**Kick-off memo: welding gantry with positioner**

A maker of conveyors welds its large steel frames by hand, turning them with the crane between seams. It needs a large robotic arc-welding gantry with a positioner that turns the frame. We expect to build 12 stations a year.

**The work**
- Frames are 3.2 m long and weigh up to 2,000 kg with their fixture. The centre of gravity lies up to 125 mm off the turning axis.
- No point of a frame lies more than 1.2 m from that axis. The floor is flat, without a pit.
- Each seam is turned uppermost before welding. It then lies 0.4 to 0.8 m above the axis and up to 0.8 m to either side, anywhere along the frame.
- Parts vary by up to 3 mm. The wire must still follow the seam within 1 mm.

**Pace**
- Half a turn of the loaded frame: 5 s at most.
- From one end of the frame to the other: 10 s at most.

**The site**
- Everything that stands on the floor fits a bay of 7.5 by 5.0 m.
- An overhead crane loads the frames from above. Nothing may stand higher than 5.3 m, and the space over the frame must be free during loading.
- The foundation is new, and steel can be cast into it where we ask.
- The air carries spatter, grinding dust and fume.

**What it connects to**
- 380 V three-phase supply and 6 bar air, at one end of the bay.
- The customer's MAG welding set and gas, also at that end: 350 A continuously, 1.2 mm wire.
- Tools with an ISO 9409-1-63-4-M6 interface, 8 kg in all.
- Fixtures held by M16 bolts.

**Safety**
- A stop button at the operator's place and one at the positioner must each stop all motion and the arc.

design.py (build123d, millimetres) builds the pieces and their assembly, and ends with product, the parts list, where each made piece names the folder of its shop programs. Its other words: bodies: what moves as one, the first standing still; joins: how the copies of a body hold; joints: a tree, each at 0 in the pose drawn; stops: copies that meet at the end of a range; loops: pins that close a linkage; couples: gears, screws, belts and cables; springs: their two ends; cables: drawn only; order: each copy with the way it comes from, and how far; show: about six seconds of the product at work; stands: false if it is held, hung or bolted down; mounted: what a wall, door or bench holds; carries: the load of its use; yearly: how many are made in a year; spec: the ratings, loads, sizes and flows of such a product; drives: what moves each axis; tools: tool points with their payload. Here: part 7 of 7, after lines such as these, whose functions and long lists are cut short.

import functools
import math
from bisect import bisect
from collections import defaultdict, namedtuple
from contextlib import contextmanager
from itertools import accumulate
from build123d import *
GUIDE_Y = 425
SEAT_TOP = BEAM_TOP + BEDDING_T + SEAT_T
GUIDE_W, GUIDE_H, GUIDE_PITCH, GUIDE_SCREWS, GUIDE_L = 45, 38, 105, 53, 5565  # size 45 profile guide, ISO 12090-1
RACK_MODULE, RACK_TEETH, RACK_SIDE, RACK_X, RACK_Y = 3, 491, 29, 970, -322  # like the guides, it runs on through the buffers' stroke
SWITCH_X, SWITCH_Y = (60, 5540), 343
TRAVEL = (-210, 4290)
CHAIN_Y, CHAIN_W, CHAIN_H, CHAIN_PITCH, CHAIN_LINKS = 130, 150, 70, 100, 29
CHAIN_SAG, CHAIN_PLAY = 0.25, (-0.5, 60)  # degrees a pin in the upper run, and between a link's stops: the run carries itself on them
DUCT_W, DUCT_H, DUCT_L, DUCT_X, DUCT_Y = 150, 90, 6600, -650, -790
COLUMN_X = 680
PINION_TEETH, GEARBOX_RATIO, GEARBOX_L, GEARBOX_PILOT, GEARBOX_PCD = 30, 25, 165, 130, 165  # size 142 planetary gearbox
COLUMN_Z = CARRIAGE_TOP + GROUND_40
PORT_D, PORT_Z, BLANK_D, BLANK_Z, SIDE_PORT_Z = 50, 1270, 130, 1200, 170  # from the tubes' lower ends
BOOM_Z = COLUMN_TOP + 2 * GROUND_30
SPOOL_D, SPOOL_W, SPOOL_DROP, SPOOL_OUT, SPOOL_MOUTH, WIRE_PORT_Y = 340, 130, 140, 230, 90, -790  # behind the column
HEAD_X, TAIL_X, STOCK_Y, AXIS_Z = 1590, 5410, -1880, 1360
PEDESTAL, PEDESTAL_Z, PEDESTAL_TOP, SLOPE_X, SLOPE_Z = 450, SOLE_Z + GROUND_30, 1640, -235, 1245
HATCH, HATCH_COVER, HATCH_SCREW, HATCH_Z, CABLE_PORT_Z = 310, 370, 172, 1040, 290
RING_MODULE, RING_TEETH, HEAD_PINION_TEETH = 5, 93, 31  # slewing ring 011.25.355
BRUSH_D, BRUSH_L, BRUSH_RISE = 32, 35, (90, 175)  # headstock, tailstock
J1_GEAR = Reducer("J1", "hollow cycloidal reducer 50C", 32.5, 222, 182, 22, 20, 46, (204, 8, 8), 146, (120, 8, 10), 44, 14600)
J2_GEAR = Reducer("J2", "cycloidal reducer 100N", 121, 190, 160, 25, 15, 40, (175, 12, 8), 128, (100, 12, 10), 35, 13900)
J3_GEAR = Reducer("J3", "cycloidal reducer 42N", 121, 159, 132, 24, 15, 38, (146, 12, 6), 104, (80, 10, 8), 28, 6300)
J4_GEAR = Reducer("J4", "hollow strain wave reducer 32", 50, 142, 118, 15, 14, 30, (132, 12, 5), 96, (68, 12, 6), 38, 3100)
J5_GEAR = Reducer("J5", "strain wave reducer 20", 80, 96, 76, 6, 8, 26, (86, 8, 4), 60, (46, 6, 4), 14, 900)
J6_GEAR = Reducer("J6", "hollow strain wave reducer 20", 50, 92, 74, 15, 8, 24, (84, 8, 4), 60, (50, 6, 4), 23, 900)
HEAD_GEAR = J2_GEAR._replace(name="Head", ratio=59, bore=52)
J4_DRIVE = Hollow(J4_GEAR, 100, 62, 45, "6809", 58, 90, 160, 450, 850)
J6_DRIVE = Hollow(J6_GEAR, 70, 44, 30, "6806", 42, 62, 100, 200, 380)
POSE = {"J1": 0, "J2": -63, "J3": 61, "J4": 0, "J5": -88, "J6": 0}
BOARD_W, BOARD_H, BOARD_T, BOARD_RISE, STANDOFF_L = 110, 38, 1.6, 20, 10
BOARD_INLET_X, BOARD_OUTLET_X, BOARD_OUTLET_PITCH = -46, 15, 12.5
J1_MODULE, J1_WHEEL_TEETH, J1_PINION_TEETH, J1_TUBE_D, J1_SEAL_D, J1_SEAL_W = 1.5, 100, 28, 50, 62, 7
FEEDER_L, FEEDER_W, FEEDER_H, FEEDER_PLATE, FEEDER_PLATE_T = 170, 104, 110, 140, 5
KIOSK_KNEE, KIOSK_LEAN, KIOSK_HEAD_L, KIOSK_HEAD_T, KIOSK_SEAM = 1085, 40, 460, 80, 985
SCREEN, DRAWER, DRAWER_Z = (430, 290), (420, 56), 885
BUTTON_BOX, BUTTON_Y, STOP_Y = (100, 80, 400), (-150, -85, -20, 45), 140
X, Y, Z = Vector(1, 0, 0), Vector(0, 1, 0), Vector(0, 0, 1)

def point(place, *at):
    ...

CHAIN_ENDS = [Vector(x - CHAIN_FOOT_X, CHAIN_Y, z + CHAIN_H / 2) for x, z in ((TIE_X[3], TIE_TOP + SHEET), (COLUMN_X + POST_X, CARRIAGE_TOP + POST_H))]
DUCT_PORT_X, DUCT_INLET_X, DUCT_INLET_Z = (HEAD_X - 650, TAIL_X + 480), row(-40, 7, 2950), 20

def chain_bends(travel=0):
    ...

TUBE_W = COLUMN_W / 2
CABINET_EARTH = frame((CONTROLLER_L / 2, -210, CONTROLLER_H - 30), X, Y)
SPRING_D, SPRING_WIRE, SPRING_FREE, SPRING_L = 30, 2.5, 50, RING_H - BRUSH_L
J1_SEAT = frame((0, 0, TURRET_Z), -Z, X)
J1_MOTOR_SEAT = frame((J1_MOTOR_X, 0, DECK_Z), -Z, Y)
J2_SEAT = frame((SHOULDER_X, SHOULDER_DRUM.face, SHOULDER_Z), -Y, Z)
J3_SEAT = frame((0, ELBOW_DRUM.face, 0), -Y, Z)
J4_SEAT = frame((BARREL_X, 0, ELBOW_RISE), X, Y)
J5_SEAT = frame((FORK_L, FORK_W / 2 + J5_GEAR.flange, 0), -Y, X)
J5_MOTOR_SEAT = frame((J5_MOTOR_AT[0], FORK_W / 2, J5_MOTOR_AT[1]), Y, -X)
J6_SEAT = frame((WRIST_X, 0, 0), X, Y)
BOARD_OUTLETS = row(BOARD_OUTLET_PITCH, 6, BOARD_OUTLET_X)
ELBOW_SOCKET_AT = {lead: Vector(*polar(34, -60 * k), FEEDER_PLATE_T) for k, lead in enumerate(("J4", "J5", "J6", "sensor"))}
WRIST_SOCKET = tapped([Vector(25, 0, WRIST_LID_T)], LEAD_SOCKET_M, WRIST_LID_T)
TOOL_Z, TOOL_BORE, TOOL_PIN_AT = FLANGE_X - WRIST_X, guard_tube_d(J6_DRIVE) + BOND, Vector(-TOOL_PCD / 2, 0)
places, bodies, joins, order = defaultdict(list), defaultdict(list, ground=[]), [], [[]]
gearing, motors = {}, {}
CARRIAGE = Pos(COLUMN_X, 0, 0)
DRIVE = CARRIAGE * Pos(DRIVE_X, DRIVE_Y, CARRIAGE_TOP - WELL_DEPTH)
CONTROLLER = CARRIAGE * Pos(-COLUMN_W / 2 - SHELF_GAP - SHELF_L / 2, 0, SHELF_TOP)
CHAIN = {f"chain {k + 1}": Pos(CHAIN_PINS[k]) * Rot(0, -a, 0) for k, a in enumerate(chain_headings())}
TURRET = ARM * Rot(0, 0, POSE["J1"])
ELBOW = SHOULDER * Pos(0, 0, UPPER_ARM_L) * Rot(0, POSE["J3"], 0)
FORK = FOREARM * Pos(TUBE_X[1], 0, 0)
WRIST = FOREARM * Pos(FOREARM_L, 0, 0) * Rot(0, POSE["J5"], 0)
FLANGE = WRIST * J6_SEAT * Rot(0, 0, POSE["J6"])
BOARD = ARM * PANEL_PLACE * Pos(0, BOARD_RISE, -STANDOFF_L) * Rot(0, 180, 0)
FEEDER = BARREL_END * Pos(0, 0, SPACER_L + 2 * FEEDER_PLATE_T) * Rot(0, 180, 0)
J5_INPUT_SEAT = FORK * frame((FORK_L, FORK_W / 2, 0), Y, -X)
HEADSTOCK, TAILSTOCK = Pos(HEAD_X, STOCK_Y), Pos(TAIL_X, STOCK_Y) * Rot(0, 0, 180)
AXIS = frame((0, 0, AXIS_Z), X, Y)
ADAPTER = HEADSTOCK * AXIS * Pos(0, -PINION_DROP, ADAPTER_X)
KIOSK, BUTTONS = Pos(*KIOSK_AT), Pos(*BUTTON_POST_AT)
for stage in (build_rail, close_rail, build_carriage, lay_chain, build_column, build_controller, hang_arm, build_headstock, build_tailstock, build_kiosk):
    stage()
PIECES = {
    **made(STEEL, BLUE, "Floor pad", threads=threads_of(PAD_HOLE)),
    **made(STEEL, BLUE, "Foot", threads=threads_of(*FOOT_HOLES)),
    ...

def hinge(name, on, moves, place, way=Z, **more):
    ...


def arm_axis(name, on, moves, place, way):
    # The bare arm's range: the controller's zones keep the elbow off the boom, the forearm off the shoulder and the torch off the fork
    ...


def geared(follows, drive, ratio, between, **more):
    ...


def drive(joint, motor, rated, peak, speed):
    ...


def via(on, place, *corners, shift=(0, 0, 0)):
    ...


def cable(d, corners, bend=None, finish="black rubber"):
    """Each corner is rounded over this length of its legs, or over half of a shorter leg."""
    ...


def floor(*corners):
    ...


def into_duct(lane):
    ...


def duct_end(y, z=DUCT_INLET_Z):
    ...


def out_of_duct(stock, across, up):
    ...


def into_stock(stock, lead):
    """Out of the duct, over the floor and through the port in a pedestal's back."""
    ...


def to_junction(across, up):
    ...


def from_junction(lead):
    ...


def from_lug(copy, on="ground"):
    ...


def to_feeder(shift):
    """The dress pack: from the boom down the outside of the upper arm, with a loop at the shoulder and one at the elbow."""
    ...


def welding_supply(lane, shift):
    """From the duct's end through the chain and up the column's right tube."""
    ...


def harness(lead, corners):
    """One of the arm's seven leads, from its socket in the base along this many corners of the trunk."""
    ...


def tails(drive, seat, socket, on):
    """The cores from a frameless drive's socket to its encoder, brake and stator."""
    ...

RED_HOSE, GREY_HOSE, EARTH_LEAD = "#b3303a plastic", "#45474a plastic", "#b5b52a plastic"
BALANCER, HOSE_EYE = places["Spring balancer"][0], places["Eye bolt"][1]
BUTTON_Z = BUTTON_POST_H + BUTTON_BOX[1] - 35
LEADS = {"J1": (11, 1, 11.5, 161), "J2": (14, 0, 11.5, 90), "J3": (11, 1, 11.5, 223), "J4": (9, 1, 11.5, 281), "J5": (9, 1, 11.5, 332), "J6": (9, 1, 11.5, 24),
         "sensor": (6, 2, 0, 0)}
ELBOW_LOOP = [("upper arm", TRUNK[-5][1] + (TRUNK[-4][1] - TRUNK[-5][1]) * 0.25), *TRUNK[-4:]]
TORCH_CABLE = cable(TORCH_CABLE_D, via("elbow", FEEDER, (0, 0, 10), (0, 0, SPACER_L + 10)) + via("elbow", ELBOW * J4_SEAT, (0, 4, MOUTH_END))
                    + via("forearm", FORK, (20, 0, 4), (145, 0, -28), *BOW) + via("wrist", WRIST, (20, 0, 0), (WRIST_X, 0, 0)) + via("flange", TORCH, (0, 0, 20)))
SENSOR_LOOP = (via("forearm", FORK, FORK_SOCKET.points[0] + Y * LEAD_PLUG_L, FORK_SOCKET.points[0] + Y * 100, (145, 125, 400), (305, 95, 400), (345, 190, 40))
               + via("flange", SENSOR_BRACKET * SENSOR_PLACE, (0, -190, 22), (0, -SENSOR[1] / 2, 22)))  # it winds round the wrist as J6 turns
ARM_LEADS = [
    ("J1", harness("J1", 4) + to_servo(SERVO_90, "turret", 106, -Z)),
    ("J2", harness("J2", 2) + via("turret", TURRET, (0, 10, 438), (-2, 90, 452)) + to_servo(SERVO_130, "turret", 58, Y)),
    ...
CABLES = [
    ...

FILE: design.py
    cable(8, welding_supply(2, (7, 8)) + via("carriage", HOSE_EYE, (0, -60, 26), (0, 50, 26), (-250, 50, 50)) + to_feeder(14), 60, RED_HOSE),
    cable(10, via("carriage", places["Wire spool"][0], (0, 0, SPOOL_MOUTH))
          + via("carriage", CARRIAGE * Pos(TUBE_W / 2, 0, BOOM_Z), (-13, 6, COLUMN_Z + PORT_Z - BOOM_Z), (-13, 6, 330), (0, WIRE_PORT_Y, 330),
                (0, WIRE_PORT_Y, -110))
          + via("carriage", BALANCER, (-85, 0, -150), (-85, 0, -305)), 130, RED_HOSE),
    # The wire conduit's loop opens toward the column, and holds the length that the arm takes when it swings forward
    cable(10, via("carriage", BALANCER, (-85, 0, -305), (-85, 0, -430), (-55, -320, -950), (-45, -560, -1550), (-160, -250, -1690), (-350, 420, -1490),
                  (-400, 400, -1020))
          + via("elbow", FEEDER, (0, 0, -FEEDER_L - 240), (0, 0, -FEEDER_L - 20)), 400, RED_HOSE),
    TORCH_CABLE,
    *[cable(14, duct_end(y, 50) + into_stock(stock, "return") + via("ground", stock, (-130, -160, 600),
                                                                    (-130, -160, AXIS_Z + rise)) + via("ground", stock * AXIS, (0, rise, -130),
                                                                                                       (0, rise, SPRING_L)))
      for stock, rise, y in zip((HEADSTOCK, TAILSTOCK), BRUSH_RISE, (-50, -30))],
    # J1 to J6 and the seam sensor, with corrugated hoses over their loops
    *[cable(LEADS[lead][0], corners, 48) for lead, corners in ARM_LEADS],
    cable(36, ELBOW_LOOP, 110, GREY_HOSE), cable(16, SENSOR_LOOP, 55),
    cable(5, tails(J4_DRIVE, ELBOW * J4_SEAT, ELBOW_SOCKET_AT["J4"], "elbow")), cable(5, tails(J6_DRIVE, WRIST * J6_SEAT, WRIST_SOCKET.points[0], "wrist")),
    # the brake board's supply, and its outputs to the spare contacts of each socket, where the leads take up their brake cores
    cable(3, via("carriage", places["Base socket"][1], (0, 0, -16), (0, 0, -50), shift=(0, 8, 0))
          + via("carriage", BOARD, (BOARD_INLET_X, 0, 40), (BOARD_INLET_X, 0, BOARD_T))),
    *[cable(3, via("carriage", BOARD, (x, 0, BOARD_T), (x, 0, 35)) + harness(lead, 0)[::-1]) for x, lead in zip(BOARD_OUTLETS, LEADS)],
    # from the junction box: stop station, torch cleaner with its dump valve, limit switches, stack light, kiosk, button post
    cable(5, to_junction(-16, -7)[::-1] + via("ground", HEADSTOCK, (-385, -130, 1000), (-370, -130, 1220)) + via("ground", places["Stop station"][0],
                                                                                                                 (0, 0, -70), (0, 0, 0))),
    cable(5, to_junction(16, 6)[::-1] + via("ground", HEADSTOCK, (-385, 180, 1000), (-350, 180, 1220)) + via("ground", places["Torch cleaner"][0],
                                                                                                             (0, 0, -120), (0, 0, 0))),
    cable(5, via("ground", places["Dump valve"][0], (60, -46, 120), (60, -46, 212), (15, -72, 212), (15, -72, 185)), 26),
    *[cable(5, from_junction(lead) + into_duct(lane) + floor((DUCT_INLET_X[lane], 270, DUCT_INLET_Z), (x, 270, DUCT_INLET_Z), (x, 270, SEAT_TOP + 25),
                                                             (x, SWITCH_Y - 16, SEAT_TOP + 25)))
      for x, lane, lead in zip(SWITCH_X, (6, 5), ("near limit", "far limit"))],
    cable(6, from_junction("light") + into_stock(TAILSTOCK, "light") + via("ground", places["Light base"][0], (0, 0, -1000), (0, 0, 0))),
    cable(6, from_junction("kiosk") + duct_end(-10, 10) + floor((DUCT_X - 100, DUCT_Y - 10, 5)) + via("ground", KIOSK, (-370, 180, 5), (-320, 180, 70),
                                                                                                      (-50, 180, 70), (-50, 238, 400),
                                                                                                      (-50, 238, KIOSK_KNEE - 20))
          + via("ground", places["Touch screen"][0], (238, 0, -35), (SCREEN[0] / 2 - 1, 0, -35))),
    cable(6, from_junction("buttons") + duct_end(0, 10) + floor((DUCT_X - 120, DUCT_Y, 5))
          + via("ground", BUTTONS, (-280, 400, 5), (0, 300, 5), (0, 150, 40), (0, 0, 40), (0, 0, BUTTON_Z - 22), (0, STOP_Y, BUTTON_Z - 22),
                (0, STOP_Y, BUTTON_Z)), 20),
    *[cable(3, via("ground", BUTTONS, (6, a + 4, BUTTON_Z), (6, a + 4, BUTTON_Z - 15), (6, b - 4, BUTTON_Z - 15), (6, b - 4, BUTTON_Z)))
      for a, b in zip(BUTTON_Y, (*BUTTON_Y[1:], STOP_Y))],
    cable(56, into_stock(HEADSTOCK, "floor")[1:2] + via("ground", HEADSTOCK, (-PEDESTAL - 200, 690, 30), (-PEDESTAL - 200, 0, 30), (-PEDESTAL - 130, 0, CABLE_PORT_Z),
                                                        (-PEDESTAL - 10, 0, CABLE_PORT_Z)), 80),  # corrugated hose over the headstock's cables
    # the welding set's control lead and the cleaner's air
    cable(6, from_junction("welding set") + duct_end(10, 60)),
    cable(6, duct_end(20, 60) + into_stock(HEADSTOCK, "air") + via("ground", HEADSTOCK, (-340, 195, 600), (-340, 195, 1220))
          + via("ground", places["Torch cleaner"][0], (0, 6, -120), (0, 6, 0)), finish="#2a6fd0 plastic"),
    # earth leads of rail, column and both pedestals
    cable(7, from_lug(0) + floor((-100, -250, 5), (DUCT_X - 60, -600, 5), (DUCT_X - 60, DUCT_Y + 62, 8)) + duct_end(62, 8), finish=EARTH_LEAD),
    cable(7, from_lug(1, "carriage") + via("carriage", CONTROLLER * CABINET_EARTH, (0, 0, 38), (0, 0, 12)), 22, EARTH_LEAD),
    *[cable(7, from_lug(copy) + via("ground", stock, (-PEDESTAL - 110, -110, 200),
                                    (-PEDESTAL - 150, -110, 5)) + out_of_duct(stock, 0, -26)[::-1] + duct_end(y, 10), finish=EARTH_LEAD)
      for copy, stock, y in ((2, HEADSTOCK, -50), (3, TAILSTOCK, -35))],
]


def posed(**angles):
    return {axis: angle - POSE.get(axis, 0) for axis, angle in angles.items()}


def chain_lie(before, travel):
    """How the links outside the loop turn from one place of the carriage to the next."""
    was, now = chain_bends(before), chain_bends(travel)
    return {link: b - drawn for link, a, b, drawn in zip(CHAIN, was, now, chain_bends()) if a < max(was) - 0.1 or b < max(now) - 0.1}


def run(start, end, seconds, leave, reach):
    marks = range(start + 2 * CHAIN_PITCH, end + 1, 2 * CHAIN_PITCH)
    return [{"seconds": seconds / len(marks), "steady": True, "move": {
        "travel": x, **posed(**{axis: leave[axis] + (reach[axis] - leave[axis]) * (x - start) / (end - start) for axis in POSE}),
        **chain_lie(x - marks.step, x)}} for x in marks]


SWUNG, SEAM_START, SEAM_END = (dict(zip(POSE, angles)) for angles in ((-50, -45, 20, 0, -60, 0), (-10, -34, -32, 25, -40, 90), (15, -34, -32, -25, -40, 60)))
SHOW = [*run(0, 1200, 1.2, POSE, SWUNG), *run(1200, 2400, 1.2, SWUNG, SEAM_START),  # over the headstock and down to the seam
        *run(2400, 3000, 1.5, SEAM_START, SEAM_END),  # along the seam
        {"move": posed(J1=0, J2=-42, J3=-12, J4=0, J5=-45, J6=0), "seconds": 0.6},
        {"move": posed(positioner=180, tail=180, J6=-30), "seconds": 1.5}]  # round the work as it turns

product = {
    "name": "Travelling-column welding robot with head and tail positioner",
    "yearly": 12,
    "pieces": PIECES,
    "bodies": bodies,
    "joins": joins,
    "joints": [
        {"name": "travel", "type": "slide", "on": "ground", "moves": "carriage", "at": [COLUMN_X, -GUIDE_Y, SEAT_TOP + GUIDE_H / 2], "axis": X,
         "range": TRAVEL},
        hinge("travel pinion", "carriage", "travel pinion", DRIVE),
        hinge("travel rotor", "carriage", "travel rotor", DRIVE * Pos(0, 0, GEARBOX_L)),
        arm_axis("J1", "carriage", "turret", TURRET * J1_SEAT, -Z),
        hinge("J1 wheel", "turret", "J1 wheel", TURRET * J1_SEAT),
        hinge("J1 rotor", "turret", "J1 rotor", TURRET * J1_MOTOR_SEAT),
        arm_axis("J2", "turret", "upper arm", TURRET * J2_SEAT, -Z),
        hinge("J2 rotor", "turret", "J2 rotor", TURRET * J2_SEAT),
        arm_axis("J3", "upper arm", "elbow", ELBOW * J3_SEAT, -Z),
        hinge("J3 rotor", "elbow", "J3 rotor", ELBOW * J3_SEAT),
        arm_axis("J4", "elbow", "forearm", ELBOW * J4_SEAT, Z),
        hinge("J4 rotor", "elbow", "J4 rotor", ELBOW * J4_SEAT),
        arm_axis("J5", "forearm", "wrist", FORK * J5_SEAT, -Z),
        hinge("J5 input", "forearm", "J5 input", J5_INPUT_SEAT),
        hinge("J5 rotor", "forearm", "J5 rotor", FORK * J5_MOTOR_SEAT),
        arm_axis("J6", "wrist", "flange", WRIST * J6_SEAT, Z),
        hinge("J6 rotor", "wrist", "J6 rotor", WRIST * J6_SEAT),
        hinge("positioner", "ground", "head faceplate", HEADSTOCK * AXIS, range=[-180, 180]),
        hinge("head pinion", "ground", "head pinion", ADAPTER),
        hinge("head rotor", "ground", "head rotor", ADAPTER),
        hinge("tail", "ground", "tail faceplate", TAILSTOCK * AXIS, -Z,
              holds_by="load"),
        *[hinge(link, before, link, CHAIN[link], -Y, range=[stop * (before in CHAIN or stop > 0) - bend for stop in CHAIN_PLAY], limp=True)
          for before, link, bend in zip(["ground", *CHAIN], CHAIN, chain_bends())],
    ],
    "loops": [{"between": [f"chain {CHAIN_LINKS}", "carriage"], "at": CHAIN_ENDS[1], "axis": Y}],
    "stops": [{"joint": "travel", "at": end, "between": [f"Striker-{k}", f"Buffer-{k}"]} for k, end in enumerate(TRAVEL, 1)],

    "couples": [
        geared("travel pinion", "travel", -math.degrees(2 / (RACK_MODULE * PINION_TEETH)), ["Travel pinion-1", "Rack-1"]),
        geared("travel rotor", "travel pinion", GEARBOX_RATIO, gearing["travel"], unit=True),
        geared("J1 wheel", "J1", J1_GEAR.ratio, gearing["J1"], unit=True),
        geared("J1 rotor", "J1 wheel", -J1_WHEEL_TEETH / J1_PINION_TEETH, ["J1 pinion-1", "J1 centre gear-1"]),
        geared("J2 rotor", "J2", -J2_GEAR.ratio, gearing["J2"], unit=True),
        geared("J3 rotor", "J3", J3_GEAR.ratio, gearing["J3"], unit=True),
        geared("J4 rotor", "J4", -J4_GEAR.ratio, gearing["J4"], unit=True),
        geared("J5 input", "J5", -J5_GEAR.ratio, gearing["J5"], unit=True),
        {"follows": "J5 rotor", "drive": "J5 input", "between": ["Pulley-1", "Pulley-2"], "belt": "Belt-1"},
        geared("J6 rotor", "J6", -J6_GEAR.ratio, gearing["J6"], unit=True),
        geared("head pinion", "positioner", -RING_TEETH / HEAD_PINION_TEETH, ["Head pinion-1", "Geared slewing ring-1"]),
        geared("head rotor", "head pinion", HEAD_GEAR.ratio, gearing["head"], unit=True),
    ],
    "drives": [  # the motor's torque times the ratio and the efficiency, or the reducer's rating where that is less
        drive("travel", "travel", 7500, 18000, 377),  # 14.3 N m at 2000 rpm
        drive("J1", "J1", 370, 815, 210),  # 4 N m, 8.8 at peak
        drive("J2", "J2", 775, 2300, 210),  # 8 N m, 24 at peak
        drive("J3", "J3", 385, 850, 220),
        drive("J4", "J4", 39, 98, 430),  # 1.2 N m
        drive("J5", "J5", 34, 74, 450),  # 0.64 N m
        drive("J6", "J6", 16, 34, 720),  # 0.5 N m
        drive("positioner", "head", 2828, 7070, 51),  # 23.5 N m at 1500 rpm
    ],
    "tools": [{"on": "Tool flange-1", "at": point(FLANGE, 0, 0, TOOL_Z), "payload_kg": 8}],
    "springs": [{"copy": f"Brush spring-{k}", "from": ["ground", seat.position], "to": ["ground", point(seat, 0, 0, SPRING_L)]}
                for k, seat in enumerate(places["Brush spring"], 1)],
    # 380 V 3-phase 25 A: mains cable of three cores and earth, 6 mm2, to main switch, fuses and transformer in the controller.
    # 200 V 3-phase 35 A: transformer, through the safety board's two contactors, to the amplifiers.
    # 24 V 12 A: controller's supply, for brakes, feeder, sensors, light, cleaner and kiosk. 5 V 2 A: amplifiers, for the encoders.
    # J1 to J6: six-axis amplifier (20, 40, 20, 10, 6, 6 A peak, a third of that rated). J2 has a cable of 4 x 4 mm2 and a 46 A socket of its own; the others
    #   share one of 16 x 1.5 mm2, each core on its own 25 A contact; encoders and 24 V take the signal cable. From the base each motor has a hybrid lead:
    #   4 x 2.5 mm2 for J2, 4 x 1.5 for J1 and J3, 4 x 0.75 for the wrist, with encoder cores and a pair for its brake (0.25 to 0.8 A) from the fuse and
    #   suppressors of the brake board. The leads of J4, J5, J6 and the sensor are plugged at the elbow, the last three again at the wrist.
    # Travel and positioner: one auxiliary amplifier each (55 A peak, brake output 1.2 A), one lead each with brake and encoder cores.
    # Seam sensor, collision sensor and wire feeder: processor board, by the arm's signal cable and the feeder's lead.
    # Stop buttons on door, pendant, headstock and post (two channels in series) and both limit switches: safety board, which opens
    #   the contactors, drops the brakes and releases the process relay. They, the light, the cleaner and the kiosk meet in the junction box on the floor cable.
    # Process relay, two force-guided contacts in series in each path: the coil of the welding set's mains contactor (a pair in its control lead), the 24 V
    #   of feed motor and gas valve, and the 24 V of the cleaner and of its dump valve, which shuts off and vents the air when it is dead.
    # Welding current 350 A at 32 V and gas: from the welding set outside the cell, 70 mm2 to feeder and torch, back by two earth brushes
    #   on 50 mm2 each. The processor board starts and stops the set by its control lead. Wire comes from the spool behind the column.
    # Air at 6 bar: from the works' line to the torch cleaner. Mains, earth, air and the welding set's lines are taken over at the duct's end.
    # Protective earth: 16 mm2 to rail and pedestals, from the controller to the column, and a core of its power cable to each motor.
    "cables": CABLES,
    "order": order[0],
    "show": SHOW,
    "carries": [{"on": ["Work table-1", "Work table-2"], "newtons": 19600}],
    "stands": False,
    # Pads are welded to the foundation's steel; duct, kiosk and post take floor anchors, which are left out
    "mounted": [name for name in bodies["ground"] if name.startswith(("Floor pad", "Floor duct", "Kiosk plinth", "Post foot"))],
    "spec": {"grams": 5500000, "volts": 380},
}
